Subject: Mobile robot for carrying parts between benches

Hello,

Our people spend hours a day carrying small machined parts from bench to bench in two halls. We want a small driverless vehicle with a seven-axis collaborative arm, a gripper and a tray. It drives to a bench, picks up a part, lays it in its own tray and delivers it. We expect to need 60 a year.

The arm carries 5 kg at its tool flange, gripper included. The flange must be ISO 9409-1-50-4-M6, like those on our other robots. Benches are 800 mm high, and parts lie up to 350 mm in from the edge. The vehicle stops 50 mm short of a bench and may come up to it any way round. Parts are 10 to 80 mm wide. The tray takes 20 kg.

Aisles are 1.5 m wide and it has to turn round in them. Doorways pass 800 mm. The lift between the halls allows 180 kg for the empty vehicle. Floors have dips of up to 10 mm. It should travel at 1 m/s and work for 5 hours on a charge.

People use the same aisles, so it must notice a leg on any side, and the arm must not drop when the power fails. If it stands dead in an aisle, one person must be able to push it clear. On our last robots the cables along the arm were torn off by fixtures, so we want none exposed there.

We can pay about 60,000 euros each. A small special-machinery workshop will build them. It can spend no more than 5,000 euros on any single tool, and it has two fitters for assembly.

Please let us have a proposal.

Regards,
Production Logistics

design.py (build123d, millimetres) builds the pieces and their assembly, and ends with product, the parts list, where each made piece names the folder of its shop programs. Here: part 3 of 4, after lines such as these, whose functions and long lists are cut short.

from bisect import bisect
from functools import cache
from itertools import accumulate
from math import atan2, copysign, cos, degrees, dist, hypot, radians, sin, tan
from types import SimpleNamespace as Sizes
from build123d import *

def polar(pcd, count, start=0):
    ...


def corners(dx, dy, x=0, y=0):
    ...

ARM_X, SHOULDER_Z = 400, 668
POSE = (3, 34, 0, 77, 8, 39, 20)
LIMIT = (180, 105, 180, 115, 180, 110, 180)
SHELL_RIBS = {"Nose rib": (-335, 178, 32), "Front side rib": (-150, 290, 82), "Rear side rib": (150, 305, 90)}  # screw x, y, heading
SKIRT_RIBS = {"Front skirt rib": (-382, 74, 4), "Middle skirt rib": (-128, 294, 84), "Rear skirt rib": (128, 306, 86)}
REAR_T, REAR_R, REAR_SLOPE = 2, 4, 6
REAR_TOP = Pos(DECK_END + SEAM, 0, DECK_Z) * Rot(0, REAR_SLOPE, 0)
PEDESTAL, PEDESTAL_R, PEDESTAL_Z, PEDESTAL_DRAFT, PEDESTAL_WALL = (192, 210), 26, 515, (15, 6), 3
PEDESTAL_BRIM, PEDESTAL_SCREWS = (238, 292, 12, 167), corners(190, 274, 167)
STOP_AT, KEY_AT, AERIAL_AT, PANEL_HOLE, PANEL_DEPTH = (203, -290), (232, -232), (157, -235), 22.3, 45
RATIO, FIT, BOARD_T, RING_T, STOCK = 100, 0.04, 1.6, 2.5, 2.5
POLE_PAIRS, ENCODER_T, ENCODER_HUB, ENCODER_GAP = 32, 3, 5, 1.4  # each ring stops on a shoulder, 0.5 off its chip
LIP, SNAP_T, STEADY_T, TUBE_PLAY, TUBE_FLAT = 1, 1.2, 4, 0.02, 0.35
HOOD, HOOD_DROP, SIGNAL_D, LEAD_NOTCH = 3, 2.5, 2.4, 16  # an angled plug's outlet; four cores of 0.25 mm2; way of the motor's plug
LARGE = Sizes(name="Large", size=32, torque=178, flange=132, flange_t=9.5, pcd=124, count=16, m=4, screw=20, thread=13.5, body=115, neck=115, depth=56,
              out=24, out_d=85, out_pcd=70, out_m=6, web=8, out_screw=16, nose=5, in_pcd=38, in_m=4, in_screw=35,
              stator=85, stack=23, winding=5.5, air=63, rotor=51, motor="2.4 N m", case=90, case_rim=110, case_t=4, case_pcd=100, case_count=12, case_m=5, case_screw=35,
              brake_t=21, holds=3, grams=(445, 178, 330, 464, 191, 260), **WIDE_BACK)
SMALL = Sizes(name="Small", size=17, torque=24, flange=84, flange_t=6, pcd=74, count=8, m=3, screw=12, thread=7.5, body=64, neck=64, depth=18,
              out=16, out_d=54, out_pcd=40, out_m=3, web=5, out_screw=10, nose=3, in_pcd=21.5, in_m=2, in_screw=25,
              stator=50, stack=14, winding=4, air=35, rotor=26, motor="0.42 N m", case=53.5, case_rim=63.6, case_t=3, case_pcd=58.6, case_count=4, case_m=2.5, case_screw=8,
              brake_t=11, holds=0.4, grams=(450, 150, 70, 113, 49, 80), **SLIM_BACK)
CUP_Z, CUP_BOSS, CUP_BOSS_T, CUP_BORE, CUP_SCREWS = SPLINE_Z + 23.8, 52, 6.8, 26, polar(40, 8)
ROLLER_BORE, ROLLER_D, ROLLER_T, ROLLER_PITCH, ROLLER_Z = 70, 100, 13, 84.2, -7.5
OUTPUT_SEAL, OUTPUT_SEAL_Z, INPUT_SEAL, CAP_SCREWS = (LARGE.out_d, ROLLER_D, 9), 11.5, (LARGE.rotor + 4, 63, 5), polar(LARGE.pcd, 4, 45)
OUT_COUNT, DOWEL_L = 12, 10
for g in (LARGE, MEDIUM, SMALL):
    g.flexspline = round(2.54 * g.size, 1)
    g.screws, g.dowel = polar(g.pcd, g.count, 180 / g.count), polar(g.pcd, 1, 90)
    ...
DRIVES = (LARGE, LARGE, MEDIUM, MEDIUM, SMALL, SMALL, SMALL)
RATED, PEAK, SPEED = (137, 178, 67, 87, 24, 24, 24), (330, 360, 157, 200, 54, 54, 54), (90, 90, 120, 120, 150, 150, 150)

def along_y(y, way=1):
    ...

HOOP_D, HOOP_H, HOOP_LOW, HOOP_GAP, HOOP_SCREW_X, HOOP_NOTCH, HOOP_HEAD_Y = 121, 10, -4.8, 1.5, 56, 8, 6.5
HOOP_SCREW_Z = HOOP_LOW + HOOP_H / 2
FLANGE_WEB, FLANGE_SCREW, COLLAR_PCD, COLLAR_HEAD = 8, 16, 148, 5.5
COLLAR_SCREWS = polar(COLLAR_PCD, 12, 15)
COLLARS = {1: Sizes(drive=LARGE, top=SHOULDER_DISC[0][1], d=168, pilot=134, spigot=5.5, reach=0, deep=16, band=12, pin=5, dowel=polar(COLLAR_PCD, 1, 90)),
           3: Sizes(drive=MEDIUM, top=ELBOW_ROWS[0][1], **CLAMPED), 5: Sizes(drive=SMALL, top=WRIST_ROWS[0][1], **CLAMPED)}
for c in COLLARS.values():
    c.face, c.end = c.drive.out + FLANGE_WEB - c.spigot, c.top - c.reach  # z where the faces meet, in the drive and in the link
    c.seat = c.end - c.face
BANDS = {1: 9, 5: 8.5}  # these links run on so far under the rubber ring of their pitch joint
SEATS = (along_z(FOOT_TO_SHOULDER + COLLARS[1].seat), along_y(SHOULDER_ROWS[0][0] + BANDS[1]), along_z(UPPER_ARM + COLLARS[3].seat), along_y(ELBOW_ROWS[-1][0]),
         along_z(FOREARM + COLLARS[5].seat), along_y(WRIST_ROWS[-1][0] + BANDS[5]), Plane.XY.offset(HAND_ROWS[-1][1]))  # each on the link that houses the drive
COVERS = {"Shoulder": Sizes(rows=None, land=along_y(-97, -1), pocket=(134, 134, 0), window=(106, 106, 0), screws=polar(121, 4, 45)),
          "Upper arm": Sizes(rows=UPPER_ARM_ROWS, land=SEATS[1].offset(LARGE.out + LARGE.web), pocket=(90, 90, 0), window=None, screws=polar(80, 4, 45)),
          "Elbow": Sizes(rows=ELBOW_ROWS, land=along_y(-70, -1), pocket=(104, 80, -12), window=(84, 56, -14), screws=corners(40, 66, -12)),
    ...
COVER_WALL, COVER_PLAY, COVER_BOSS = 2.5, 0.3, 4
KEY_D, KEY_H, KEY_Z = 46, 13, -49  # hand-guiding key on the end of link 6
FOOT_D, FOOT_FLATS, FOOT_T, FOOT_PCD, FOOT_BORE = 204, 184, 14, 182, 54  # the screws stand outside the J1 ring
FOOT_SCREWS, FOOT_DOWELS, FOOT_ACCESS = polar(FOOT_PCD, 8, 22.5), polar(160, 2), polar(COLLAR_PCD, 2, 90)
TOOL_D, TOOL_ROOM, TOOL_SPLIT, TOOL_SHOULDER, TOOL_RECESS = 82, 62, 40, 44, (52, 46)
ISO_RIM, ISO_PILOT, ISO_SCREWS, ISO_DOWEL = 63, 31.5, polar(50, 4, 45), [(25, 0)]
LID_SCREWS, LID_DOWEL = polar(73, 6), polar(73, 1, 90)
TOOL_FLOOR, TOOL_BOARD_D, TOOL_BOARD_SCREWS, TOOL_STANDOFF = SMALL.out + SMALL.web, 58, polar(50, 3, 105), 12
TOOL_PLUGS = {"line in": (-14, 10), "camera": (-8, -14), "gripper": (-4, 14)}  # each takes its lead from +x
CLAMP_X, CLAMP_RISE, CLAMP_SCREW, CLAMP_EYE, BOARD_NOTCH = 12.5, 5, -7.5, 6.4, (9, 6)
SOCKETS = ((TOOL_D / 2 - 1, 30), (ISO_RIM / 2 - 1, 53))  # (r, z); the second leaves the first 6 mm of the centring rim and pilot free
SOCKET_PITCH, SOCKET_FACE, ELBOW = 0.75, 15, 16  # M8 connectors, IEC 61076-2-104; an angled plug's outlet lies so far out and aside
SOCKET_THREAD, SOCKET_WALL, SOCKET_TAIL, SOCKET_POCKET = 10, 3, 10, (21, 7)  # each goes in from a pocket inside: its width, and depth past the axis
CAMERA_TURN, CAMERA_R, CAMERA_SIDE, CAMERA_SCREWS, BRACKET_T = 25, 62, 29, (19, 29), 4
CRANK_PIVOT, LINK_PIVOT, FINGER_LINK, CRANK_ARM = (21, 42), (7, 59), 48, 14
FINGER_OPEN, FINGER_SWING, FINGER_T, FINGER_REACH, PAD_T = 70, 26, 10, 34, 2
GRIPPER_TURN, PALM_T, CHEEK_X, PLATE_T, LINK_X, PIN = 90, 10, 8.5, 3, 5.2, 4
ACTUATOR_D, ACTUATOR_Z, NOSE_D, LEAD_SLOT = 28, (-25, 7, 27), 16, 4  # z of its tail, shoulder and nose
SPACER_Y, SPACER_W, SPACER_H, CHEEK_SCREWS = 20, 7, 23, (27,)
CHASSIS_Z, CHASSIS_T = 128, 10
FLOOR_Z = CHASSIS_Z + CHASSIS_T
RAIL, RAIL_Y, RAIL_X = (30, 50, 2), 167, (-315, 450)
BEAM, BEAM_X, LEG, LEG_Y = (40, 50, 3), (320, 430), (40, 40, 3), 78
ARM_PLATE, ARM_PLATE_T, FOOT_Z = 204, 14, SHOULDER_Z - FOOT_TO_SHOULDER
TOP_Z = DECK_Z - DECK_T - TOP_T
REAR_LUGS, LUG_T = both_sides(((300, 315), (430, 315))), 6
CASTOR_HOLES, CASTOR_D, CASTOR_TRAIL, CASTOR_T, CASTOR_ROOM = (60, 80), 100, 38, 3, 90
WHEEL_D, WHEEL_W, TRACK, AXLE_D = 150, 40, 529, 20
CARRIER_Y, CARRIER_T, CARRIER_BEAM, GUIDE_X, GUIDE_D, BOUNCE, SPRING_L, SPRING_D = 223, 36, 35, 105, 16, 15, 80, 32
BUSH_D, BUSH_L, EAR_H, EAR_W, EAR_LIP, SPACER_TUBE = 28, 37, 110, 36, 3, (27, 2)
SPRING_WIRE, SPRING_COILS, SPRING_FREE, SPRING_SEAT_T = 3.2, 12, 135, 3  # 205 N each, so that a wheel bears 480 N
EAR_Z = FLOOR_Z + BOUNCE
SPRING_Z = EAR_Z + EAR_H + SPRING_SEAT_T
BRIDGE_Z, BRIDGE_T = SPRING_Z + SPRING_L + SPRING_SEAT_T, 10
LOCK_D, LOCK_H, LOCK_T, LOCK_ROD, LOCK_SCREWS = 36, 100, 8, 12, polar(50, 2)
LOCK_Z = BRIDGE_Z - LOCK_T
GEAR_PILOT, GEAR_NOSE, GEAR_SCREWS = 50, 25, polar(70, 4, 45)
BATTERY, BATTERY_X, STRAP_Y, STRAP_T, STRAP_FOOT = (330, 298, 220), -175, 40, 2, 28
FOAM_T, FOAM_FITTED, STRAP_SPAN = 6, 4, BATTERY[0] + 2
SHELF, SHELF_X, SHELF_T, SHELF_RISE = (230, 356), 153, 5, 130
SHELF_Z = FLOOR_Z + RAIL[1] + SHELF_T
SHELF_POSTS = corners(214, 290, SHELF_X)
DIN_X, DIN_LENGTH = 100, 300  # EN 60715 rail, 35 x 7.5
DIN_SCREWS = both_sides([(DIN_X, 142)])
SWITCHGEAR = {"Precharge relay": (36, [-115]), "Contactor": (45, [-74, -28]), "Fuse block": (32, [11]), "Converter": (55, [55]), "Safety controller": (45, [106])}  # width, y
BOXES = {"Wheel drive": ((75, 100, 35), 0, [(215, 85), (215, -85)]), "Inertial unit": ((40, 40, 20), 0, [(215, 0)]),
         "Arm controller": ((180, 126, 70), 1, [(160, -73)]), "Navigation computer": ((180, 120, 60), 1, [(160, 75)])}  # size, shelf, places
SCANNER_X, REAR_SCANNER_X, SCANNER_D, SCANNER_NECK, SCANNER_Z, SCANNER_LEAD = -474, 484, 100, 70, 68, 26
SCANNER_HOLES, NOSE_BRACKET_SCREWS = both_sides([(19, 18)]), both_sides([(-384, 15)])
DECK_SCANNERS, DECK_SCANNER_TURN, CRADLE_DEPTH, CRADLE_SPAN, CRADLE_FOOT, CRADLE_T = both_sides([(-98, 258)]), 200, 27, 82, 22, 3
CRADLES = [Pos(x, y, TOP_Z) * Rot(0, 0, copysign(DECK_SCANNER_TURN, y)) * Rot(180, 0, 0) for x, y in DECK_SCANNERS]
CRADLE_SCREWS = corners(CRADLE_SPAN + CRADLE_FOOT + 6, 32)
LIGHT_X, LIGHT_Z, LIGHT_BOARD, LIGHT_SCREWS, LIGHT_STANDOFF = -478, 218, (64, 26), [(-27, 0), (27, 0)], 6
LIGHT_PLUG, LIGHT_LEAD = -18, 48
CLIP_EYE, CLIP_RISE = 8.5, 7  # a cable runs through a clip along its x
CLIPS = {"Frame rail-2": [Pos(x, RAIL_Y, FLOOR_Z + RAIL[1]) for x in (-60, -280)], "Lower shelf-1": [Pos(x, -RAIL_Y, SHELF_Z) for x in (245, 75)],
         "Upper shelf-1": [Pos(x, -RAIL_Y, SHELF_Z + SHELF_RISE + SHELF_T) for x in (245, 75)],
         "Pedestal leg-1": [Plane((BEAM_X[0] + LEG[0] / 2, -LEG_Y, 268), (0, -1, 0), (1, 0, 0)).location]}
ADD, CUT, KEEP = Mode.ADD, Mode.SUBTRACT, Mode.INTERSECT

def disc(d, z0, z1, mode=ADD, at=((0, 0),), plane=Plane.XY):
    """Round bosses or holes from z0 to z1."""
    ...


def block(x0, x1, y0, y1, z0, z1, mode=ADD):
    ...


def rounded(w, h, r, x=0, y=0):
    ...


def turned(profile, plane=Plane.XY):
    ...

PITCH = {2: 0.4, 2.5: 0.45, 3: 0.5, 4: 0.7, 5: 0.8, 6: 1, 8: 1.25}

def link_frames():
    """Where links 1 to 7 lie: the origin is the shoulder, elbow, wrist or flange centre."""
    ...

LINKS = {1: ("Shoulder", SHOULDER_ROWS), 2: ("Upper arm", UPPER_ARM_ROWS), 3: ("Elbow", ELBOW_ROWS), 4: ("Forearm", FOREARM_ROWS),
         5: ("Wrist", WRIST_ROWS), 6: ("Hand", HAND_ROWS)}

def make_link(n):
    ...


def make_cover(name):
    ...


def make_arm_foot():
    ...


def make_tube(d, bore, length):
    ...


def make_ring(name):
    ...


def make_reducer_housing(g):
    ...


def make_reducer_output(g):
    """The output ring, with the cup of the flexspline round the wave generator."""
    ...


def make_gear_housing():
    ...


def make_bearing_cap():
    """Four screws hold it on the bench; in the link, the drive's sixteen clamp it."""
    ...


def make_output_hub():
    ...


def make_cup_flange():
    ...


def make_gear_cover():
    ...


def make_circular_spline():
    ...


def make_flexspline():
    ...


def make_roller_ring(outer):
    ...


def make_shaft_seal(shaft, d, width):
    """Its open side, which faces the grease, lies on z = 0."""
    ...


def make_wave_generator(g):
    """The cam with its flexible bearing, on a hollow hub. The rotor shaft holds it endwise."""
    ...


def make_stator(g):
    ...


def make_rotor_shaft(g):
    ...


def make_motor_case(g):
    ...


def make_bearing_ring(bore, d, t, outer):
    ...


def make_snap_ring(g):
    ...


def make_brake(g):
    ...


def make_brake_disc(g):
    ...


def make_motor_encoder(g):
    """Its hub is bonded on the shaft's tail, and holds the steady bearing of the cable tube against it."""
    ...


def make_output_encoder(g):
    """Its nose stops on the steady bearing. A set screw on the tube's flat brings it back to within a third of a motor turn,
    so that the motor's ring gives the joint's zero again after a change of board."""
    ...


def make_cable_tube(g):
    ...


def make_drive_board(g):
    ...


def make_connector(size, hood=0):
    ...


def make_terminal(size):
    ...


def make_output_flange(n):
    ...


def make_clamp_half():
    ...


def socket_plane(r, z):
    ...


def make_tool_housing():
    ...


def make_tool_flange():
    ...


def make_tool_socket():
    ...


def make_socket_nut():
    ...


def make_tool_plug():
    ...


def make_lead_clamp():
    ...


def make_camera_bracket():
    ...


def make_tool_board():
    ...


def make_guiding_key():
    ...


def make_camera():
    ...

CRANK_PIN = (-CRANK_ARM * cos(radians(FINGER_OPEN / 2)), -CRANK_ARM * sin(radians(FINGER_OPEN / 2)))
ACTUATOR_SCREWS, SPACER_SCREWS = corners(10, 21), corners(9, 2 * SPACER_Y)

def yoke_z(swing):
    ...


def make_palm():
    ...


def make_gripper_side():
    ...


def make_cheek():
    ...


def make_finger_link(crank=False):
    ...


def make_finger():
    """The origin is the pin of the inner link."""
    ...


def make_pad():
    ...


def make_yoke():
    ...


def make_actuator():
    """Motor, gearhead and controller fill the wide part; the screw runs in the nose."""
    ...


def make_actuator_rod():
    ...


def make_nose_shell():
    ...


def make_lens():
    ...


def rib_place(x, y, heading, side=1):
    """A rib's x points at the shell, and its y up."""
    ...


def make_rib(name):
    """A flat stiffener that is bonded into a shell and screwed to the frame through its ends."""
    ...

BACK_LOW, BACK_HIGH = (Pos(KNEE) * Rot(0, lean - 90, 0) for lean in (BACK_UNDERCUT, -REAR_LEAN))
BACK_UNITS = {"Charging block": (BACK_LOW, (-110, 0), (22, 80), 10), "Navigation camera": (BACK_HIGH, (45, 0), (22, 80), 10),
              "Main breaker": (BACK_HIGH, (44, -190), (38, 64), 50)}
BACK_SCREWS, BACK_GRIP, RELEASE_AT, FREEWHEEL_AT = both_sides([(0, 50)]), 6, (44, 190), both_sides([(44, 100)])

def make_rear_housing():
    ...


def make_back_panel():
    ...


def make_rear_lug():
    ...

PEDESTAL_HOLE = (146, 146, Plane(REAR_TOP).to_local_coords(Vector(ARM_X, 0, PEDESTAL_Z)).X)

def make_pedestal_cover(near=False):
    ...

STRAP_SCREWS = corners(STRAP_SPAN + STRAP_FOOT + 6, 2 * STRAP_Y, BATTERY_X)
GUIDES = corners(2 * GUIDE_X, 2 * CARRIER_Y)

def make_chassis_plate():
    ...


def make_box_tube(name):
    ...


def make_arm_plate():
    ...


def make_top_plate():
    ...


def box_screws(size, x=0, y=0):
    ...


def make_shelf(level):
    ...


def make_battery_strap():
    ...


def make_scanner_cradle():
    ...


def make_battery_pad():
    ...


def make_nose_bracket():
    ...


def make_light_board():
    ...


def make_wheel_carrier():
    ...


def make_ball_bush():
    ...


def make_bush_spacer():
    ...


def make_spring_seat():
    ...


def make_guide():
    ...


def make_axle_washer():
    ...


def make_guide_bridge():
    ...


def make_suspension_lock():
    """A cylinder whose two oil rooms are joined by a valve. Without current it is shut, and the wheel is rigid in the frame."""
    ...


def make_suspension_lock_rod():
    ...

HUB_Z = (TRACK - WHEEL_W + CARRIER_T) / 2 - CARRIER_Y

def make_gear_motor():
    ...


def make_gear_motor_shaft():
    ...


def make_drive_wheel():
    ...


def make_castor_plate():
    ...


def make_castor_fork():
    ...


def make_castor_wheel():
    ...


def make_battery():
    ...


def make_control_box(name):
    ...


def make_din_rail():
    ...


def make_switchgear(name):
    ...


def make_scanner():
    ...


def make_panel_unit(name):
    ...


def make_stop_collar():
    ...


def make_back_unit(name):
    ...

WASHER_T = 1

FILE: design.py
def make_screw(standard, d, length):
    head = {"ISO4762": [(d, 0), (D := {2: 3.8, 2.5: 4.5, 3: 5.5, 4: 7, 5: 8.5, 6: 10, 8: 13}.get(d), 0), (D, d, d / 10), (0, d)],
            "ISO10642": [(d, -0.62 * d), (2.24 * d, 0), (0, 0)],
            "TAPPING": [(d, 0), (1.9 * d, 0), (1.9 * d, 0.4 * d), (1.2 * d, 0.7 * d), (0, 0.7 * d)]}[standard]
    with BuildPart() as screw:
        add(turned([(0, -length), (d, -length, d / 10), *head]))
        with BuildSketch(Plane.XY.offset(head[-1][1])):
            RegularPolygon(d * (0.4 if standard == "ISO4762" else 0.31), 6, major_radius=False)
        extrude(amount=-0.4 * d, mode=CUT)
    return screw.part


def make_washer_screw(d, length):
    with BuildPart() as screw:
        add(Pos(0, 0, WASHER_T) * make_screw("ISO4762", d, length))
        disc(2 * d, 0, WASHER_T)
    return screw.part


def make_set_screw(d, point, length):
    with BuildPart() as stud:
        add(turned([(0, -length), (d, -length, (d - point) / 2), (d, 0), (0, 0)]))
        with BuildSketch():
            RegularPolygon(d / 4, 6, major_radius=False)
        extrude(amount=-0.6 * d, mode=CUT)
    return stud.part


def make_dowel(d, length):
    with BuildPart() as pin:
        add(turned([(0, 0), (d, 0, d / 10), (d, length, d / 10), (0, length)]))
    return pin.part


def make_cable_bush(d, length):
    with BuildPart() as bush:
        barbs = [(d - 0.3, -length), (d + 0.5, -3), (d, -3), (d + 0.5, -1.5), (d, -1.5)]
        add(turned([(d - 1.6, -length, 0.3), *barbs, (d, 0), (d + 3, 0), (d + 3, 1), (d - 1.6, 1, 0.6)]))
    return bush.part


def make_cable_clip():
    with BuildPart() as clip:
        extrude(rounded(20, 16, 2), 2.5)
        disc(CLIP_EYE + 3, -4, 4, at=[(0, CLIP_RISE)], plane=Plane.YZ)
        disc(CLIP_EYE, -4, 4, CUT, [(0, CLIP_RISE)], Plane.YZ)
        block(-4, 4, -1, 1, CLIP_RISE, 2 * CLIP_RISE, CUT)
    return clip.part


def make_standoff(m, length, stud):
    with BuildPart() as standoff:
        with BuildSketch():
            RegularPolygon({2.5: 5, 3: 5.5, 5: 10}[m] / 2, 6, major_radius=False)
        extrude(amount=length)
        disc(m, -stud, 0)
        disc(m, length - min(length - 1, 9), length, CUT)
    return standoff.part


# ---- Pieces, their places and the order of assembly
PIECES, MAKERS, PLACES, BODIES, JOINS, JOINTS, ORDER = {}, {}, {}, {"base": []}, [], [], []
MOTION = {key: [] for key in ("drives", "couples", "loops", "stops", "springs", "cables")}
STEEL, SHEET_STEEL, ALLOY, SHEET_ALLOY, CAST = "mild steel S235", "steel DC01", "aluminium 6061-T6", "aluminium 5052-H32", "aluminium A356"
HARD_ALLOY, GEAR_STEEL = "aluminium 7075-T6", dict(material="alloy steel", finish="steel")
WHITE, GREY, BLUE, NAVY, BLACK, BRIGHT = "#e9e9eb paint", "#a9a9aa paint", "#2655a0 paint", "#34384f paint", "black paint", "aluminium"
HERE, FLIP, ABOVE, BELOW = Location(), Rot(180, 0, 0), (0, 0, 1), (0, 0, -1)
FRAMES = [Pos(ARM_X, 0, FOOT_Z), *link_frames()]
ARM = ["base", *[f"link {n}" for n in range(1, 8)]]
SIDES = (("Left", -1), ("Right", 1))


def made(name, material, finish, maker, *sizes):
    PIECES[name], MAKERS[name] = {"folder": name.lower().replace(" ", "_"), "material": material, "finish": finish}, (maker, sizes)
    return name


def bought(name, sold_as, maker, *sizes, **data):
    PIECES[name], MAKERS[name] = {"bought": sold_as, **data}, (maker, sizes)
    return name


def threads(m, at, z0, z1, male=False, plane=Plane.XY, pitch=None):
    return [{"male": male, "d": m, "pitch": pitch or PITCH[m], "from": plane.from_local_coords((*p, z0)), "to": plane.from_local_coords((*p, z1))} for p in at]


def fit(name, body, *places):
    """Places copies of a piece on a body, and gives their names."""
    known = PLACES.setdefault(name, [])
    names = [f"{name}-{len(known) + k + 1}" for k in range(len(places))]
    known += places
    BODIES.setdefault(body, []).extend(names)
    return names


def put(steps, names, way=None, travel=60):
    steps.append({"put": names, **({"from": way, "travel": travel} if way is not None else {})})
    return names


def put_group(steps, name, inner, way, travel):
    steps += [{"group": name, "steps": inner}, {"put": ["@" + name], "from": way, "travel": travel}]


def join(how, some, others):
    JOINS.extend([a, b, how] for a in some for b in others)


def axis_of(place):
    return Plane(place).z_dir


def screw(m, length, standard="ISO4762"):
    kind = {"ISO4762": "Cap screw M", "ISO10642": "Countersunk screw M", "TAPPING": "Tapping screw "}[standard]
    return bought(f"{kind}{m}x{length}", f"{standard} {'M' * (standard != 'TAPPING')}{m}x{length}", make_screw, standard, m, length)


def fasten(steps, name, body, frame, at, z, below=False, free=4):
    """Screws or standoffs whose heads bear at z in the frame. Each thread in metal is locked with medium thread-locker."""
    places = [frame * Pos(x, y, z) * (FLIP if below else HERE) for x, y in at]
    return put(steps, fit(name, body, *places), axis_of(places[0]), MAKERS[name][1][-1] + free)


def standoff(m, length, stud):
    return bought(f"Standoff M{m}x{length}", f"male-female hexagon standoff M{m} x {length} + {stud}", make_standoff, m, length, stud, material="brass", finish="nickel",
                  threads=threads(m, [(0, 0)], 0, -stud, True) + threads(m, [(0, 0)], length, length - min(length - 1, 9)))


def set_screw(m, length):
    return bought(f"Set screw M{m}x{length}", f"ISO4026 M{m}x{length}", make_set_screw, m, 0.76 * m, length)


def fit_cable_bush(steps, d, length, body, place, wall):
    bush = bought(f"Cable bush {d:g}x{length}", f"barbed push-in cable grommet for a {d:g} mm hole, {length} long", make_cable_bush, d, length, material="TPE", finish="black rubber")
    join("press", put(steps, fit(bush, body, place), axis_of(place), 80), wall)


def dowel(d, length):
    return bought(f"Dowel {d}x{length}", f"ISO2338 {d}x{length}", make_dowel, d, length)


def fit_dowel(steps, d, body, frame, at, z, host):
    """Pressed into the host, with its middle at z in the frame."""
    join("press", host, put(steps, fit(dowel(d, DOWEL_L), body, frame * Pos(*at[0], z - DOWEL_L / 2)), axis_of(frame), 30))


def joint(name, on, moves, place, kind="hinge", way=1, **more):
    JOINTS.append({"name": name, "type": kind, "on": on, "moves": moves, "at": place.position, "axis": axis_of(place) * way, **more})


def fit_frame():
    """MAG-welded, then powder-coated."""
    tube = lambda name: made(name, STEEL, BLACK, make_box_tube, name)
    floor = put(ORDER, fit(made("Chassis plate", STEEL, BLACK, make_chassis_plate), "base", Pos(0, 0, CHASSIS_Z)))
    beams = put(ORDER, fit(tube("Cross beam"), "base", *[Pos(x, RAIL_Y - RAIL[0] / 2, FLOOR_Z + BEAM[1] / 2) * Plane.XZ.location for x in BEAM_X]), ABOVE)
    rails = put(ORDER, fit(tube("Frame rail"), "base", *[Pos(RAIL_X[0], side * RAIL_Y, FLOOR_Z + RAIL[1] / 2) * Plane.YZ.location for _, side in SIDES]), ABOVE)
    legs = put(ORDER, fit(tube("Pedestal leg"), "base", *[Pos(x, side * LEG_Y, FLOOR_Z + BEAM[1]) for x in BEAM_X for _, side in SIDES]), ABOVE)
    top = put(ORDER, fit(made("Arm plate", STEEL, BLACK, make_arm_plate), "base", Pos(ARM_X, 0, FOOT_Z - ARM_PLATE_T)), ABOVE)
    shelf = put(ORDER, fit(made("Lower shelf", STEEL, BLACK, make_shelf, 0), "base", Pos(0, 0, SHELF_Z - SHELF_T)), ABOVE)
    for some, others in ((floor, beams + rails), (beams + shelf, rails), (beams[:1], legs[:2]), (beams[1:], legs[2:]), (top, legs)):
        join("weld", some, others)
    join("press", top, put(ORDER, fit(dowel(8, 24), "base", *[FRAMES[0] * Pos(x, y, -12) for x, y in FOOT_DOWELS]), ABOVE))


def fit_castor(k, x, y):
    sold, place = "vehicle castor with 100 mm polyurethane wheel and ball swivel, 150 kg", Pos(x, y, 0)
    axle = place * Pos(CASTOR_TRAIL, 0, CASTOR_D / 2) * Rot(90, 0, 0)
    parts = (fit(bought("Castor plate", sold, make_castor_plate, material="steel", finish="zinc steel", grams=300), "base", place)
             + fit(bought("Castor fork", sold, make_castor_fork, material="steel", finish="zinc steel", grams=300), f"castor fork {k}", place)
             + fit(bought("Castor wheel", sold, make_castor_wheel, material="PA6", finish="dark grey plastic", grams=190), f"castor wheel {k}", axle))
    put(ORDER, parts, BELOW)
    for u, v in corners(*CASTOR_HOLES):
        ORDER.append({"put": fit(screw(8, 12), "base", place * Pos(u, v, CHASSIS_Z - CASTOR_T) * FLIP), "path": [(0, 0, -15), (0, copysign(6, v), 0), (0, 0, -CHASSIS_Z)]})
    joint(f"swivel {k}", "base", f"castor fork {k}", place)
    joint(f"castor {k}", f"castor fork {k}", f"castor wheel {k}", axle)
    return [f"castor {k}", parts[2]]

def fit_wheel_drive(hand, side):
    carrier, wheel, steps = f"{hand} carrier", f"{hand} wheel", []
    frame = Plane((0, side * (CARRIER_Y - CARRIER_T / 2), WHEEL_D / 2), (-side, 0, 0), (0, side, 0)).location
    out, at, sold = axis_of(frame), [p for p in GUIDES if p[1] * side > 0], "servo motor 48 V 400 W with encoder, planetary gearbox 20 to 1, and brake with hand release and monitoring switch"
    block_ = put(steps, fit(made("Wheel carrier", ALLOY, BRIGHT, make_wheel_carrier), carrier, frame))
    bush = bought("Ball bush", f"linear ball bush {GUIDE_D} x {BUSH_D} x {BUSH_L}, standard, 774 N", make_ball_bush, material="bearing steel", finish="ground steel", grams=69)
    for piece, z in (bush, EAR_LIP), (made("Bush spacer", ALLOY, BRIGHT, make_bush_spacer), EAR_LIP + BUSH_L), (bush, EAR_H - BUSH_L):
        put(steps, fit(piece, carrier, *[Pos(*p, EAR_Z + z) for p in at]), ABOVE, EAR_H)
    motor = put(steps, fit(bought("Gear motor", sold, make_gear_motor, material="aluminium", finish=BLACK, grams=2700, threads=threads(5, GEAR_SCREWS, 0, -12)), carrier, frame)
                + fit(bought("Gear motor shaft", sold, make_gear_motor_shaft, material="steel", finish="steel", grams=300,
                             threads=threads(6, [(0, 0)], HUB_Z + 29.5, HUB_Z + 14)), wheel, frame), -out, 80)
    fasten(steps, screw(5, 45), carrier, frame, GEAR_SCREWS, CARRIER_T)
    tyre = put(steps, fit(bought("Drive wheel", "drive wheel 150 x 40, polyurethane tread on cast iron, bore 20 with keyway", make_drive_wheel, material="cast iron",
                                 finish="dark grey plastic", grams=1700), wheel, frame * Pos(0, 0, HUB_Z)), out)
    put(steps, fit(made("Axle washer", STEEL, "zinc steel", make_axle_washer), wheel, frame * Pos(0, 0, HUB_Z + 30)), out)
    join("glue", fasten(steps, screw(6, 16), wheel, frame, [(0, 0)], HUB_Z + 33), motor[1:])  # thread-locker; the key carries the torque
    put_group(ORDER, f"{hand} drive", steps, out, 340)
    seat, spring = made("Spring seat", "acetal (POM)", "white plastic", make_spring_seat), (SPRING_D, SPRING_D - 2 * SPRING_WIRE, SPRING_L)
    lower = put(ORDER, fit(seat, carrier, *[Pos(*p, EAR_Z + EAR_H) for p in at]), ABOVE)
    coils = put(ORDER, fit(made("Wheel spring", "spring steel", "blackened steel", make_tube, *spring), "base", *[Pos(*p, SPRING_Z) for p in at]), ABOVE)
    upper = put(ORDER, fit(seat, "base", *[Pos(*p, BRIDGE_Z) * FLIP for p in at]), ABOVE)
    put(ORDER, fit(made("Guide", "hardened shaft steel", "ground steel", make_guide), "base", *[Pos(*p, FLOOR_Z) for p in at]), ABOVE, 230)
    fasten(ORDER, screw(8, 25), "base", HERE, at, CHASSIS_Z, True)
    lock, place = "hydraulic locking cylinder, 40 stroke, 3 kN, with normally shut bypass valve 24 V 8 W", Pos(0, side * CARRIER_Y, LOCK_Z)
    put(ORDER, fit(bought("Suspension lock", lock, make_suspension_lock, material="steel", finish=BLACK, grams=520, threads=threads(6, LOCK_SCREWS, LOCK_T, 0)), "base", place)
        + fit(bought("Suspension lock rod", lock, make_suspension_lock_rod, material="steel", finish="chrome", threads=threads(8, [(0, 0)], 0, -14, True)),
              carrier, Pos(0, side * CARRIER_Y, EAR_Z + CARRIER_BEAM)), ABOVE, 200)
    put(ORDER, fit(made("Guide bridge", STEEL, "zinc steel", make_guide_bridge), "base", Pos(0, side * CARRIER_Y, BRIDGE_Z)), ABOVE, LOCK_H)
    fasten(ORDER, screw(8, 25), "base", HERE, at, BRIDGE_Z + BRIDGE_T)
    fasten(ORDER, screw(6, 16), "base", place, LOCK_SCREWS, LOCK_T + BRIDGE_T)
    joint(f"{hand} suspension", "base", carrier, Pos(*at[0], EAR_Z), "slide", range=[-BOUNCE, BOUNCE])  # below 0 the wheel follows a dip in the floor
    joint(wheel, carrier, wheel, frame, way=-side)
    MOTION["stops"] += [{"joint": f"{hand} suspension", "at": -BOUNCE, "between": [block_[0], "Chassis plate-1"]},
                        {"joint": f"{hand} suspension", "at": BOUNCE, "between": [lower[0], upper[0]]}]
    MOTION["springs"] += [{"copy": coil, "from": [carrier, [*p, SPRING_Z]], "to": ["base", [*p, SPRING_Z + SPRING_L]]} for coil, p in zip(coils, at)]
    MOTION["drives"].append({"joint": wheel, "by": motor, "rated": 24, "peak": 70, "speed": 900, "brake": True})
    return [wheel, tyre[0]]


ELECTRICS = {"Precharge relay": ("precharge relay 60 V 10 A with resistor 10 ohm, coil 24 V", 260), "Contactor": ("DC safety contactor 48 V 65 A, coil 24 V", 480),
             "Fuse block": ("fused distribution block 80 V with negative bar: switched ways 30, 20 and 20 A, unswitched way 10 A", 220),
             "Converter": ("DC-DC converter 48 V to 24 V 240 W, short-circuit proof", 760), "Safety controller": ("safety controller 24 V, two channels, with outputs fused at 3 A", 400),
             "Wheel drive": ("servo drive 48 V, 15 A rated, 40 A peak, with brake output, 24 V logic supply and STO", 400), "Inertial unit": ("inertial measurement unit 24 V 1 W", 60),
             "Arm controller": ("arm controller 48 V 30 A with brake chopper, CAN FD master, 24 V logic supply and STO", 2600),
             "Navigation computer": ("fanless navigation computer 24 V 60 W with WLAN", 2000)}
LIGHT = Plane((LIGHT_X, 0, LIGHT_Z), (0, 0, 1), (-1, 0, 0)).location


def laser_scanner():
    return bought("Laser scanner", "safety laser scanner 24 V 4 W, 270 degrees, with Ethernet scan output", make_scanner, material="PC", finish="black plastic", grams=600,
                  threads=threads(5, SCANNER_HOLES, FLOOR_Z, FLOOR_Z - 9))


def fit_electrics():
    unit = lambda name, maker, material, finish: bought(name, ELECTRICS[name][0], maker, name, material=material, finish=finish, grams=ELECTRICS[name][1])
    put(ORDER, fit(bought("Battery", "lithium iron phosphate battery 48 V 50 Ah with 80 A fuse, BMS protection, thermistor, on-off input, CAN port, "
                          "charging relay with enable input, handles and shrouded poles",
                          make_battery, material="steel", finish="dark grey paint", grams=25000), "base", Pos(BATTERY_X, 0, FLOOR_Z)), ABOVE, 250)
    straps = [Pos(BATTERY_X, side * STRAP_Y, FLOOR_Z) for _, side in SIDES]
    pads = put(ORDER, fit(made("Battery pad", "foam", "black rubber", make_battery_pad), "base", *[p * Pos(0, 0, BATTERY[2] + FOAM_FITTED - FOAM_T) for p in straps]), ABOVE)
    for pad, strap in zip(pads, put(ORDER, fit(made("Battery strap", SHEET_STEEL, "zinc steel", make_battery_strap), "base", *straps), ABOVE, 250)):
        join("glue", [pad], [strap])
    fasten(ORDER, screw(5, 10), "base", HERE, STRAP_SCREWS, FLOOR_Z + STRAP_T)
    rail = put(ORDER, fit(bought("Mounting rail", "top-hat rail EN 60715 35 x 7.5", make_din_rail, material="steel", finish="zinc steel"), "base", Pos(DIN_X, 0, SHELF_Z)), ABOVE)
    fasten(ORDER, screw(4, 6), "base", HERE, DIN_SCREWS, SHELF_Z + 1)
    for name, (_, places) in SWITCHGEAR.items():
        join("snap", put(ORDER, fit(unit(name, make_switchgear, "PA6 V0", "light grey plastic"), "base", *[Pos(DIN_X, y, SHELF_Z) for y in places]), ABOVE), rail)
    for level in (0, 1):
        z = SHELF_Z + level * (SHELF_RISE + SHELF_T)
        if level:
            fasten(ORDER, standoff(5, SHELF_RISE, SHELF_T), "base", HERE, SHELF_POSTS, SHELF_Z)
            put(ORDER, fit(made("Upper shelf", SHEET_ALLOY, BRIGHT, make_shelf, 1), "base", Pos(0, 0, z - SHELF_T)), ABOVE)
            fasten(ORDER, screw(5, 12), "base", HERE, SHELF_POSTS, z)
        for name, (size, shelf, places) in BOXES.items():
            if shelf == level:
                put(ORDER, fit(unit(name, make_control_box, "aluminium", "dark grey paint"), "base", *[Pos(*p, z) for p in places]), ABOVE)
                fasten(ORDER, screw(4, 8), "base", HERE, [p for at in places for p in box_screws(size, *at)], z + 3)
    bracket = put(ORDER, fit(made("Nose bracket", STEEL, "zinc steel", make_nose_bracket), "base", Pos(0, 0, FLOOR_Z) * Rot(0, 0, 180)), ABOVE)
    fasten(ORDER, screw(5, 12), "base", HERE, NOSE_BRACKET_SCREWS, FLOOR_Z + BRACKET_T)
    for place, t, length in (Pos(SCANNER_X, 0, 0), BRACKET_T, 12), (Pos(REAR_SCANNER_X, 0, -CHASSIS_T) * Rot(0, 0, 180), CHASSIS_T, 16):
        put(ORDER, fit(laser_scanner(), "base", place), BELOW)
        fasten(ORDER, screw(5, length), "base", place, SCANNER_HOLES, FLOOR_Z + t)
    fit_cable_bush(ORDER, 9, 5, "base", LIGHT * Pos(-LIGHT_LEAD, 0), bracket)
    fit_board(ORDER, made("Light board", "FR4", "green", make_light_board), "base", LIGHT, LIGHT_SCREWS, standoff(2.5, LIGHT_STANDOFF, 4))
    clip = bought("Cable clip", "self-adhesive cable clip, 8 mm", make_cable_clip, material="PA6", finish="white plastic")
    for host, places in CLIPS.items():
        join("glue", [host], put(ORDER, fit(clip, "base", *places), axis_of(places[0]), 15))


def fit_board(steps, name, body, frame, at, post, connectors=()):
    """connectors: (piece, place on the board)."""
    m, high, _ = MAKERS[post][1]
    place, inner = frame * Pos(0, 0, high), []
    fasten(steps, post, body, frame, at, 0)
    board = put(inner, fit(name, body, place))
    for piece, spot in connectors:
        join("solder", board, put(inner, fit(piece, body, place * spot), axis_of(place * spot), 20))
    put_group(steps, board[0].lower(), inner, axis_of(frame), 60)
    fasten(steps, screw(m, 6), body, frame, at, high + BOARD_T)


def line_connector(g):
    return bought(f"{g.kind} line connector", f"keyed board socket with latching angled plug, two poles of {g.line_amps} A and four of 3 A, 60 V", make_connector, g.line_plug, HOOD,
                  material="PA6 V0", finish="black plastic")


def drive_connectors(g):
    """The line comes in by a plug. The lead to the next joint is threaded through the tube on the bench, bare end first, and soldered to the terminal."""
    top = Pos(g.plug_r, 0, BOARD_T)
    terminal = bought(f"{g.kind} line terminal", f"board solder terminal with strain relief, {g.line_amps} A", make_terminal, g.terminal, material="PA6 V0", finish="black plastic")
    motor = bought(f"{g.kind} phase connector", f"keyed board socket with straight plug, three poles, {g.motor_amps} A peak, 60 V", make_connector, g.motor_plug,
                   material="PA6 V0", finish="yellow plastic")
    return [(line_connector(g), Rot(0, 0, 180) * top), (terminal, top), (motor, Rot(0, 0, -90) * Pos(g.lead_r, 0) * FLIP)]


def drive_frame(n):
    return FRAMES[n - 1] * SEATS[n - 1].location


def output_frame(n):
    """The drive's frame as its output has turned it."""
    return drive_frame(n) * Rot(0, 0, POSE[n - 1] * (1 if n % 2 else -1))


def fit_bearing(code, sold, sizes, inside, outside, place, **data):
    return [name for ring, body in (("inner", inside), ("outer", outside))
            for name in fit(bought(f"Bearing {code} {ring}", sold, make_bearing_ring, *sizes, ring == "outer", **data), body, place)]


def fit_wave_generator(n, sold):
    g = DRIVES[n - 1]
    return fit(bought(f"{g.name} wave generator", sold, make_wave_generator, g, **GEAR_STEEL, grams=g.grams[2],
                      threads=threads(g.in_m, polar(g.in_pcd, 4, 45), g.rotor_z + 2, g.rotor_z + 10)), f"rotor {n}", drive_frame(n))


def fit_housed_reducer(steps, n):
    """Gives the output, and the two parts that the ratio lies between."""
    g = DRIVES[n - 1]
    sold = f"strain wave reducer, compact hollow unit {g.size}, {RATIO} to 1, {g.torque} N m, with crossed roller bearing and lip seals"
    housing = fit(bought(f"{g.name} reducer housing", sold, make_reducer_housing, g, **GEAR_STEEL, grams=g.grams[0],
                         threads=threads(g.case_m, g.case_screws, -g.depth, 7 - g.depth)), ARM[n - 1], drive_frame(n))
    output = fit(bought(f"{g.name} reducer output", sold, make_reducer_output, g, **GEAR_STEEL, grams=g.grams[1],
                        threads=threads(g.out_m, g.out_screws, g.out, g.out - 10)), ARM[n], output_frame(n))
    cam = fit_wave_generator(n, sold)
    put(steps, housing + output + cam)
    return output, cam + output


def fit_sealed(steps, n, piece, sizes, z, way):
    """A cover of the large reducer, with its seal pressed in."""
    frame, inner = drive_frame(n), []
    seal = bought(f"Shaft seal {sizes[0]}", "rotary shaft seal {} x {} x {}, NBR".format(*sizes), make_shaft_seal, *sizes, material="rubber NBR", finish="black rubber")
    cover = put(inner, fit(piece, ARM[n - 1], frame))
    join("press", cover, put(inner, fit(seal, ARM[n - 1], frame * Pos(0, 0, z)), axis_of(frame), 20))
    put_group(steps, cover[0].lower(), inner, axis_of(frame) * way, 40)


def fit_built_reducer(steps, n):
    """The large reducer, packed with grease. Gives the output, and the two parts that the ratio lies between."""
    g, frame, output, fixed, moving = LARGE, drive_frame(n), output_frame(n), ARM[n - 1], ARM[n]
    sold = f"strain wave reducer, high-torque cup component set {g.size}, {RATIO} to 1, {g.torque} N m, with hollow wave generator"
    out, roller = axis_of(frame), f"crossed roller bearing {ROLLER_BORE} x {ROLLER_D} x {ROLLER_T}, split outer ring, 27.7 kN"
    put(steps, fit(made("Gear housing", HARD_ALLOY, BRIGHT, make_gear_housing), fixed, frame))
    put(steps, [name for ring, body, grams in (("outer", fixed, 200), ("inner", moving, 150))
                for name in fit(bought(f"Crossed roller bearing {ring}", roller, make_roller_ring, ring == "outer", material="bearing steel", finish="ground steel", grams=grams),
                                body, frame * Pos(0, 0, ROLLER_Z))], out)
    hub = put(steps, fit(made("Output hub", "steel C45", "blackened steel", make_output_hub), moving, output), out)
    fit_sealed(steps, n, made("Bearing cap", HARD_ALLOY, BRIGHT, make_bearing_cap), OUTPUT_SEAL, OUTPUT_SEAL_Z, 1)
    fasten(steps, screw(3, 10, "ISO10642"), fixed, frame, CAP_SCREWS, 0, True)
    put(steps, fit(made("Cup flange", "steel C45", "blackened steel", make_cup_flange), moving, output), -out)
    cup = put(steps, fit(bought("Flexspline", sold, make_flexspline, **GEAR_STEEL, grams=g.grams[1]), moving, output), -out)
    fasten(steps, screw(8, 25), moving, output, CUP_SCREWS, CUP_Z - CUP_BOSS_T, True, 40)
    put(steps, fit(bought("Circular spline", sold, make_circular_spline, material="ductile iron", finish="steel", grams=g.grams[0]), fixed, frame), -out)
    cam = put(steps, fit_wave_generator(n, sold), -out)
    fit_sealed(steps, n, made("Gear cover", ALLOY, BRIGHT, make_gear_cover), INPUT_SEAL, LIP - g.depth, -1)
    return hub, cam + cup


def fit_drive(arm, n):
    """A joint's drive is built and run in on the bench, then screwed into its link."""
    g, frame, fixed, moving, spinning, steps, inner, tail = DRIVES[n - 1], drive_frame(n), ARM[n - 1], ARM[n], f"rotor {n}", [], [], []
    out, named = axis_of(frame), lambda piece: f"{g.name} {piece}"
    motor, brake = f"frameless torque motor {g.stator} x {g.stack}, 48 V, {g.motor}", f"hollow spring-applied brake {g.holds} N m, 24 V"
    steel, magnet = GEAR_STEEL, dict(material="steel", finish="blackened steel")
    output, gears = (fit_built_reducer if g is LARGE else fit_housed_reducer)(steps, n)
    fit_dowel(steps, g.out_m, moving, output_frame(n), g.out_dowel, g.out, output)
    shaft = put(steps, fit(made(named("rotor shaft"), "steel C45", "blackened steel", make_rotor_shaft, g), spinning, frame), -out)
    fasten(steps, screw(g.in_m, g.in_screw), spinning, frame, polar(g.in_pcd, 4, 45), g.stack_z - 2, True)
    rotor = put(steps, fit(bought(named("rotor"), motor, make_tube, g.air - 1.2, g.rotor, g.stack + 4, material="steel ring with neodymium magnets", finish="nickel",
                                  grams=g.grams[4]), spinning, frame * Pos(0, 0, g.stack_z - 2)), -out, 80)
    case = put(inner, fit(made(named("motor case"), ALLOY, BRIGHT, make_motor_case, g), fixed, frame))
    stator = put(inner, fit(bought(named("stator"), motor, make_stator, g, material="laminated silicon steel", finish="copper", grams=g.grams[3]), fixed, frame), out)
    put_group(steps, f"motor case {n}", inner, -out, 80)
    fasten(steps, screw(g.case_m, g.case_screw), fixed, frame, g.case_screws, -g.depth - g.case_t, True)
    race = frame * Pos(0, 0, g.back_z)
    rings = put(steps, fit_bearing(g.bearing, f"BEARING {g.bearing}", (g.journal, g.race, g.race_t), spinning, fixed, race), -out)
    put(steps, fit(bought(f"Snap ring {g.journal}", f"flat wire snap ring, circlip for a {g.journal} mm shaft", make_snap_ring, g, material="spring steel",
                          finish="blackened steel", flexible=True), spinning, race * FLIP), -out)
    put(steps, fit(bought(named("brake"), brake, make_brake, g, **steel, grams=g.grams[5]), fixed, frame)
        + fit(bought(named("brake disc"), brake, make_brake_disc, g, **steel), spinning, frame), -out)
    nonius = f"magnetic nonius encoder ring {g.encoder} on a hub, {POLE_PAIRS} and {POLE_PAIRS - 1} pairs of {g.pole} mm poles"
    ring = put(tail, fit(bought(f"Motor encoder ring {g.encoder}", f"{nonius}, for a {g.journal} mm shaft", make_motor_encoder, g, **magnet), spinning,
                         frame * Pos(0, 0, g.steady_z - LIP)))
    put(tail, fit_bearing(g.steady, f"thin ball bearing {g.steady}, {g.tube} x {g.steady_d} x {STEADY_T}", (g.tube, g.steady_d, STEADY_T), moving, spinning,
                          frame * Pos(0, 0, g.steady_z), **steel), out, 20)
    put_group(steps, f"motor encoder {n}", tail, -out, 30)
    join("glue", shaft, rotor + ring)
    fit_board(steps, made(f"{g.kind} drive board", "FR4", "green", make_drive_board, g), fixed, frame * Pos(0, 0, g.back_z - 2) * FLIP, polar(g.board_pcd, 3, -30),
              standoff(g.board_m, g.standoff, g.race_t + 1), drive_connectors(g))
    end = frame * Pos(0, 0, g.end_z) * Rot(0, 0, 90)
    tube = put(steps, fit(made(named("cable tube"), "stainless steel 304", "stainless steel", make_cable_tube, g), moving, end), -out, 140)
    ring = bought(f"Output encoder ring {g.encoder}", f"{nonius}, for a {g.tube} mm shaft", make_output_encoder, g, **magnet,
                  threads=threads(3, [(0, ENCODER_HUB / 2)], g.encoder / 2, g.tube / 2, plane=Plane.YZ))
    put(steps, fit(ring, moving, end), -out)
    fasten(steps, set_screw(3, 6), moving, end * Plane.YZ.location, [(0, ENCODER_HUB / 2)], g.tube / 2 - TUBE_FLAT + 6, free=30)
    fit_cable_bush(steps, g.way, 5, moving, end * FLIP, tube)
    join("glue", tube, output)
    join("glue", case, stator)
    join("press", shaft, rings[:1])
    fit_dowel(arm, g.m, fixed, frame, g.dowel, 0, [f"{LINKS[n - 1][0]} link-1" if n > 1 else "Arm foot-1"])
    put_group(arm, f"drive {n}", steps, out, 150)
    fasten(arm, screw(g.m, g.screw), fixed, frame, g.screws, g.flange_t)
    way = 1 if n % 2 else -1
    joint(f"J{n}", fixed, moving, frame * Pos(0, 0, g.out / 2), way=way, range=[-LIMIT[n - 1] - POSE[n - 1], LIMIT[n - 1] - POSE[n - 1]])
    joint(spinning, fixed, spinning, race, way=way)
    MOTION["couples"].append({"follows": spinning, "drive": f"J{n}", "ratio": -RATIO, "between": gears, "unit": True})
    MOTION["drives"].append({"joint": f"J{n}", "by": stator + rotor, "rated": RATED[n - 1], "peak": PEAK[n - 1], "speed": SPEED[n - 1], "brake": True})


def fit_ring(name, body, place):
    return fit(made(name, "rubber NBR", "#23232b rubber", make_ring, name), body, place)


def fit_cover(arm, name, n):
    cover, frame = COVERS[name], FRAMES[n] * COVERS[name].land.location
    put(arm, fit(made(f"{name} cover", "PA12", "#6f93dc paint" if name == "Blue" else WHITE, make_cover, name), ARM[n], FRAMES[n]), axis_of(frame))
    fasten(arm, screw(3, 10), ARM[n], frame, cover.screws, COVER_BOSS)


def fit_collar(arm, n, link):
    c, g, frame, body = COLLARS[n], DRIVES[n - 1], output_frame(n), ARM[n]
    out, band = axis_of(frame), frame * Pos(0, 0, c.face + c.reach - c.band)
    flange = put(arm, fit(made(f"{LINKS[n][0]} flange", ALLOY, BRIGHT, make_output_flange, n), body, frame), out)
    fit_dowel(arm, c.pin, body, frame, c.dowel, c.face, flange)
    fasten(arm, screw(g.out_m, FLANGE_SCREW), body, frame, g.out_screws, g.out + FLANGE_WEB)
    if c.reach:
        put(arm, link, out)
        places = [frame * Pos(0, 0, c.face) * Rot(0, 0, turn) for turn in (90, 270)]
        halves = [put(arm, fit(made("Clamp half", HARD_ALLOY, BRIGHT, make_clamp_half), body, place), Plane(place).y_dir, 80)[0] for place in places]
        for place in places:
            fasten(arm, screw(4, 16), body, place * along_y(0).location, [(HOOP_SCREW_Z, HOOP_SCREW_X)], HOOP_HEAD_Y, free=30)
        ring = fit_ring("Arm ring", body, band)
        arm.append({"put": ring, "in_place": "opened"})  # endless, and stretched over the link
        join("clamp", halves, flange + link)
        join("press", ring, halves)
    else:
        join("press", flange, put(arm, fit_ring("Foot ring", body, band), out))
        put(arm, link, out)
        for x, y in COLLAR_SCREWS:  # each comes in beside the foot, then goes up
            aside = (frame * Pos(x, y)).position - frame.position
            arm.append({"put": fit(screw(5, 16), body, frame * Pos(x, y, g.rim_z + COLLAR_HEAD) * FLIP), "path": [out * -40, aside]})


def fit_link(arm, n):
    g, frame = DRIVES[n - 1], output_frame(n)
    out, link = axis_of(frame), fit(made(f"{LINKS[n][0]} link", CAST, WHITE, make_link, n), ARM[n], FRAMES[n])
    if n in COLLARS:
        fit_collar(arm, n, link)
    else:
        put(arm, fit_ring(f"{LINKS[n - 1][0]} ring", ARM[n - 1], frame * Pos(0, 0, -BANDS.get(n - 1, 0))), out)
        put(arm, link, out, 160)
        fit_cable_bush(arm, g.passage, g.web, ARM[n], frame * Pos(0, 0, g.out + g.web), link)
        fasten(arm, screw(g.out_m, g.out_screw), ARM[n], frame, g.out_screws, g.out + g.web)


def fit_tool_plug(steps, at):
    place = output_frame(7) * socket_plane(*at).location
    plug = bought("Tool plug", "angled circular plug M8 with coupling screw, 4 poles, keyed, 30 V 3 A", make_tool_plug, material="TPU", finish="black plastic",
                  threads=threads(8, [(0, 0)], 5.5, 1, True, pitch=1))
    put(steps, fit(plug, ARM[7], place), axis_of(place), 20)


def fit_with_socket(arm, piece, at):
    """The socket is fitted on the bench. Its lead is plugged on the top of the tool board just before the flange goes on."""
    frame, steps = output_frame(7), []
    place, host = frame * socket_plane(*at).location, put(steps, fit(piece, ARM[7], frame))
    socket = bought("Tool socket", "circular connector M8 A, 4 pins, panel, rear mount, 30 V, 3 A, with potted lead and 4-way board plug", make_tool_socket,
                    material="brass", finish=BLACK, threads=threads(SOCKET_THREAD, [(0, 0)], -SOCKET_WALL, 5, True, pitch=SOCKET_PITCH) + threads(8, [(0, 0)], 5, 1, pitch=1))
    nut = bought("Socket nut", f"panel nut M{SOCKET_THREAD} x {SOCKET_PITCH}, 12 across flats", make_socket_nut, material="brass", finish=BLACK,
                 threads=threads(SOCKET_THREAD, [(0, 0)], 0, 2.5, pitch=SOCKET_PITCH))
    put(steps, fit(socket, ARM[7], place), -axis_of(place), 26)
    put(steps, fit(nut, ARM[7], place), axis_of(place), 20)
    put_group(arm, piece.lower(), steps, axis_of(frame), 60)
    return host


def fit_tool_end(arm):
    g, frame, body, steps = SMALL, output_frame(7), ARM[7], []
    out, turn, floor = axis_of(frame), frame * Rot(0, 0, CAMERA_TURN), frame * Pos(0, 0, TOOL_FLOOR)
    put(arm, fit_ring("Tool ring", ARM[6], frame), out)
    housing = fit_with_socket(arm, made("Tool housing", ALLOY, BRIGHT, make_tool_housing), SOCKETS[0])
    fasten(arm, screw(g.out_m, g.out_screw), body, floor, g.out_screws, 0)
    fit_dowel(arm, 3, body, frame, LID_DOWEL, TOOL_SHOULDER - 0.5 - DOWEL_L / 2, housing)
    clamp = bought("Lead clamp", f"screw-down flat cable clamp, {CLAMP_EYE} x {SIGNAL_D} mm", make_lead_clamp, material="PA6", finish="white plastic")
    put(arm, fit(clamp, body, floor * Pos(CLAMP_X, 0)), out)  # takes J7's twist off the plug
    fasten(arm, screw(2.5, 6), body, floor, [(CLAMP_X, CLAMP_SCREW)], 1.5)
    fit_board(arm, made("Tool board", "FR4", "green", make_tool_board), body, floor, TOOL_BOARD_SCREWS, standoff(2.5, TOOL_STANDOFF, 4),
              [(line_connector(g), Pos(*TOOL_PLUGS["line in"]) * FLIP)])
    fit_with_socket(arm, made("Tool flange", ALLOY, BRIGHT, make_tool_flange), SOCKETS[1])
    put(steps, fit(made("Camera bracket", SHEET_ALLOY, BRIGHT, make_camera_bracket), body, turn))
    put(steps, fit(bought("Wrist camera", "smart camera 29 x 29, C-mount lens, RS-485, 24 V 3 W", make_camera, material="aluminium", finish="light grey paint", grams=140,
                          threads=threads(3, [(0, z) for z in CAMERA_SCREWS], CAMERA_R, CAMERA_R + 6, plane=Plane.YZ)), body, turn), Plane(turn).x_dir)
    fasten(steps, screw(3, 8), body, turn * Plane.YZ.location, [(0, z) for z in CAMERA_SCREWS], CAMERA_R - BRACKET_T, True)
    put_group(arm, "camera", steps, out, 60)
    fasten(arm, screw(3, 16), body, frame, LID_SCREWS, TOOL_SHOULDER + BRACKET_T)
    fit_tool_plug(arm, SOCKETS[0])


def fit_gripper():
    frame, body, steps, inner = FRAMES[7] * Rot(0, 0, GRIPPER_TURN), ARM[7], [], []
    flat = frame * Plane.YZ.location
    out, across, lift = axis_of(frame), axis_of(flat), yoke_z(FINGER_SWING)
    sold = f"linear actuator {ACTUATOR_D} mm, flat brushless motor 24 V 24 W, gearhead and self-locking screw, 900 N, with controller"
    palm = put(steps, fit(made("Palm", ALLOY, BRIGHT, make_palm), body, frame))
    join("press", palm, put(steps, fit(dowel(6, 14), body, FRAMES[7] * Pos(*ISO_DOWEL[0], -6)), -out))
    drive = put(steps, fit(bought("Gripper actuator", sold, make_actuator, material="steel", finish="steel", grams=130,
                                  threads=threads(2.5, ACTUATOR_SCREWS, ACTUATOR_Z[1], ACTUATOR_Z[1] - 6)), body, frame)
                + fit(bought("Gripper actuator rod", sold, make_actuator_rod, material="steel", finish="steel", threads=threads(4, [(0, 0)], -6, 5, True)),
                      "yoke", frame * Pos(0, 0, lift)), -out)
    fasten(steps, screw(2.5, 8), body, frame, ACTUATOR_SCREWS, PALM_T)
    put(steps, fit(made("Yoke", "brass C360", "brass", make_yoke), "yoke", flat * Pos(0, lift, -FINGER_T / 2)), out)
    put(steps, fit(made("Gripper side", ALLOY, "black anodised aluminium", make_gripper_side), body, *[frame * Pos(0, side * SPACER_Y, PALM_T) for _, side in SIDES]), out)
    fasten(steps, screw(3, 16, "ISO10642"), body, frame, SPACER_SCREWS, 0, True)
    halves = [frame * Rot(0, 0, turn) * Plane.YZ.location for turn in (180, 0)]
    cheeks = fit(made("Gripper cheek", ALLOY, BRIGHT, make_cheek), body, *[half * Pos(0, 0, CHEEK_X) for half in halves])
    put(inner, cheeks[:1])
    joint("grip", body, "yoke", frame * Pos(0, 0, lift), "slide", range=[yoke_z(1) - lift, yoke_z(FINGER_OPEN) - lift], holds_by=drive)
    MOTION["drives"].append({"joint": "grip", "by": drive, "rated": 900, "peak": 1000, "speed": 8})
    upper = []
    for (hand, side), half in zip(SIDES, halves):
        hand, ends = hand.lower(), {}
        for name, pivot in (("crank", CRANK_PIVOT), ("link", LINK_PIVOT)):
            swung, lever = half * Pos(*pivot) * Rot(0, 0, -FINGER_SWING), f"{hand} {name}"
            join("press", cheeks, put(inner, fit(dowel(PIN, 24), body, swung * Pos(0, 0, -12)), across))
            plates = fit(made(f"Finger {name}", "stainless steel 304", "stainless steel", make_finger_link, name == "crank"), lever,
                         *[swung * Pos(0, 0, z) for z in (-LINK_X - PLATE_T, LINK_X)[::side]])
            put(inner, plates[:1], across)
            pins = [swung * Pos(*p, -8) for p in [(0, FINGER_LINK), *[CRANK_PIN] * (name == "crank")]]
            join("press", plates, put(inner, fit(dowel(PIN, 16), lever, *pins), across))
            joint(lever, body, lever, swung)
            upper, ends[name] = upper + plates[1:], [pin * Pos(0, 0, 8) for pin in pins]
        tip = ends["link"][0] * Rot(0, 0, FINGER_SWING)
        finger = put(inner, fit(made("Finger", ALLOY, BRIGHT, make_finger), f"{hand} finger", tip * Pos(0, 0, -FINGER_T / 2)), across)
        pad = tip * Pos(-LINK_PIVOT[0], FINGER_REACH / 2 + 1) * Rot(0, 90, 0)
        join("glue", finger, put(inner, fit(made("Finger pad", "rubber NBR", "black rubber", make_pad), f"{hand} finger", pad), across))
        joint(f"{hand} finger", f"{hand} crank", f"{hand} finger", ends["crank"][0])
        MOTION["loops"] += [{"between": [f"{hand} link", f"{hand} finger"], "at": tip.position, "axis": across},
                            {"between": ["yoke", f"{hand} crank"], "type": "slot", "at": ends["crank"][1].position, "axis": across, "along": Plane(half).x_dir}]
    put_group(steps, "fingers", inner, -across, 60)
    put(steps, upper, across)
    put(steps, cheeks[1:], across)
    for half in halves:
        fasten(steps, screw(3, 10, "ISO10642"), body, half, [(side * SPACER_Y, z) for _, side in SIDES for z in CHEEK_SCREWS], CHEEK_X + PLATE_T)
    put_group(ORDER, "gripper", steps, out, 30)
    for x, y in ISO_SCREWS:
        ORDER.append({"put": fit(screw(6, 12), body, frame * Pos(x, y, 4)), "path": [out * 50, across * copysign(100, x)]})
    fit_tool_plug(ORDER, SOCKETS[1])

def fit_rear_housing():
    """TIG-welded, then powder-coated."""
    steps = []
    housing = put(steps, fit(made("Rear housing", SHEET_STEEL, NAVY, make_rear_housing), "base", REAR_TOP))
    lugs = fit(made("Rear lug", STEEL, NAVY, make_rear_lug), "base", *[Pos(x, y, FLOOR_Z) * Rot(0, 0, 180 * (y < 0)) for x, y in REAR_LUGS])
    join("weld", housing, put(steps, lugs, BELOW, 120) + put(steps, fit(made("Back panel", SHEET_STEEL, NAVY, make_back_panel), "base", BACK_LOW), Plane(REAR_TOP).x_dir, 160))
    put(steps, fit(bought("Stop collar", "protective collar for a 40 mm mushroom button", make_stop_collar, material="PA6", finish="black plastic"), "base", REAR_TOP * Pos(*STOP_AT)),
        axis_of(REAR_TOP))
    for name, place, sold, finish in (("Stop button", REAR_TOP * Pos(*STOP_AT), "one-piece mushroom emergency stop, two opening contacts, 24 V 2 A", "#c0202a plastic"),
                                      ("Key switch", REAR_TOP * Pos(*KEY_AT), "one-piece key switch, 22 mm, sprung to its middle, two closing contacts, 24 V", "black plastic"),
                                      ("Aerial", REAR_TOP * Pos(*AERIAL_AT), "low WLAN dome aerial, 20 mm high, 22 mm stud", "white plastic"),
                                      ("Release button", BACK_HIGH * Pos(*RELEASE_AT) * FLIP, "one-piece guarded push button, hold to run, 24 V 3 A", "yellow plastic"),
                                      *(("Brake release knob", BACK_HIGH * Pos(*at) * FLIP, "one-piece twist-lock pull knob, 22 mm, with Bowden cable", "yellow plastic")
                                        for at in FREEWHEEL_AT)):
        put(steps, fit(bought(name, sold, make_panel_unit, name, material="PA6", finish=finish, grams=60, threads=threads(22, [(0, 0)], 0, -12, True, pitch=1.5)),
                       "base", place), axis_of(place))
        put(steps, fit(bought("Panel nut", "panel ring nut M22 x 1.5", make_tube, 29, 22, 6, material="PA6", finish="black plastic", threads=threads(22, [(0, 0)], 0, 6, pitch=1.5)),
                       "base", place * Pos(0, 0, -REAR_T - 6)), -axis_of(place))
    for name, sold, grams in (("Charging block", "charging contact block, two plated copper poles, 60 V 30 A, and a pilot contact", 150), ("Navigation camera", "stereo navigation camera 24 V 4 W", 150),
                              ("Main breaker", "lockable panel DC circuit breaker and isolator 80 V 63 A, two poles", 260)):
        place = BACK_UNITS[name][0] * Pos(*BACK_UNITS[name][1])
        put(steps, fit(bought(name, sold, make_back_unit, name, material="PA6 V0", finish="black plastic", grams=grams), "base", place), -axis_of(place))
        fasten(steps, screw(4, 10), "base", place, BACK_SCREWS, -BACK_GRIP, True)
    put_group(ORDER, "rear housing", steps, (1, 0, 0), 360)
    fasten(ORDER, screw(5, 16), "base", HERE, REAR_LUGS, CHASSIS_Z, True)


def fit_arm():
    """The arm is built and calibrated on the bench. It goes on as a unit, and the two halves of the pedestal cover close round it."""
    arm = []
    put(arm, fit(made("Arm foot", CAST, WHITE, make_arm_foot), "base", FRAMES[0]))
    for n in range(1, 8):
        fit_drive(arm, n)
        fit_link(arm, n) if n < 7 else fit_tool_end(arm)
    for n, (name, _) in (*LINKS.items(), (6, ("Blue", None))):
        fit_cover(arm, name, n)
    key = bought("Guiding key", "touch key with a self-adhesive base, 24 V", make_guiding_key, material="PC", finish="#23232b plastic")
    join("glue", put(arm, fit(key, ARM[6], FRAMES[6] * Pos(0, 0, KEY_Z) * FLIP), -axis_of(FRAMES[6]), 15), ["Hand link-1"])
    put_group(ORDER, "arm", arm, ABOVE, 150)
    for x, y in FOOT_SCREWS:  # J1 is turned to uncover each for the driver
        ORDER.append({"put": fit(screw(8, 25), "base", FRAMES[0] * Pos(x, y, FOOT_T)), "path": [(0, 0, 120), (0, copysign(100, y), 0), (300, 0, 0)]})
    for hand, side in SIDES:
        half = fit(made(f"{hand} pedestal cover", "ABS", NAVY, make_pedestal_cover, side < 0), "base", REAR_TOP)
        ORDER.append({"put": half, "path": [(0, side * (PEDESTAL_HOLE[0] / 2 - 3), 0), Plane(REAR_TOP).x_dir * 260]})
    fasten(ORDER, screw(4.8, 9.5, "TAPPING"), "base", REAR_TOP, PEDESTAL_SCREWS, PEDESTAL_WALL)


def fit_shell(name, finish, way, ribs, maker, *sizes):
    """Ribs and lens are bonded in with methacrylate adhesive."""
    steps = []
    shell = put(steps, fit(made(name, "ABS", finish, maker, *sizes), "base", HERE))
    for rib, side in ribs:
        place = rib_place(*(SHELL_RIBS | SKIRT_RIBS)[rib], side)
        join("glue", shell, put(steps, fit(made(rib, "ABS", "white plastic", make_rib, rib), "base", place), -Plane(place).x_dir, 100))
    if maker is make_nose_shell:
        join("glue", shell, put(steps, fit(made("Lens", "resin", "#9fe0fa plastic", make_lens), "base", HERE), (1, 0, 0), 280))
    put_group(ORDER, name.lower(), steps, way, 300)


def fit_top_plate():
    steps = []
    put(steps, fit(made("Top plate", SHEET_ALLOY, BRIGHT, make_top_plate), "base", Pos(0, 0, TOP_Z)))
    for cradle in CRADLES:
        put(steps, fit(made("Scanner cradle", SHEET_STEEL, "zinc steel", make_scanner_cradle), "base", cradle), BELOW)
        fasten(steps, screw(4, 8), "base", cradle, CRADLE_SCREWS, CRADLE_T)
        put(steps, fit(laser_scanner(), "base", cradle * Pos(0, 0, CRADLE_DEPTH - FLOOR_Z)), ABOVE)
        fasten(steps, screw(5, 10), "base", cradle, SCANNER_HOLES, CRADLE_DEPTH + CRADLE_T)
    put_group(ORDER, "top plate", steps, ABOVE, 60)
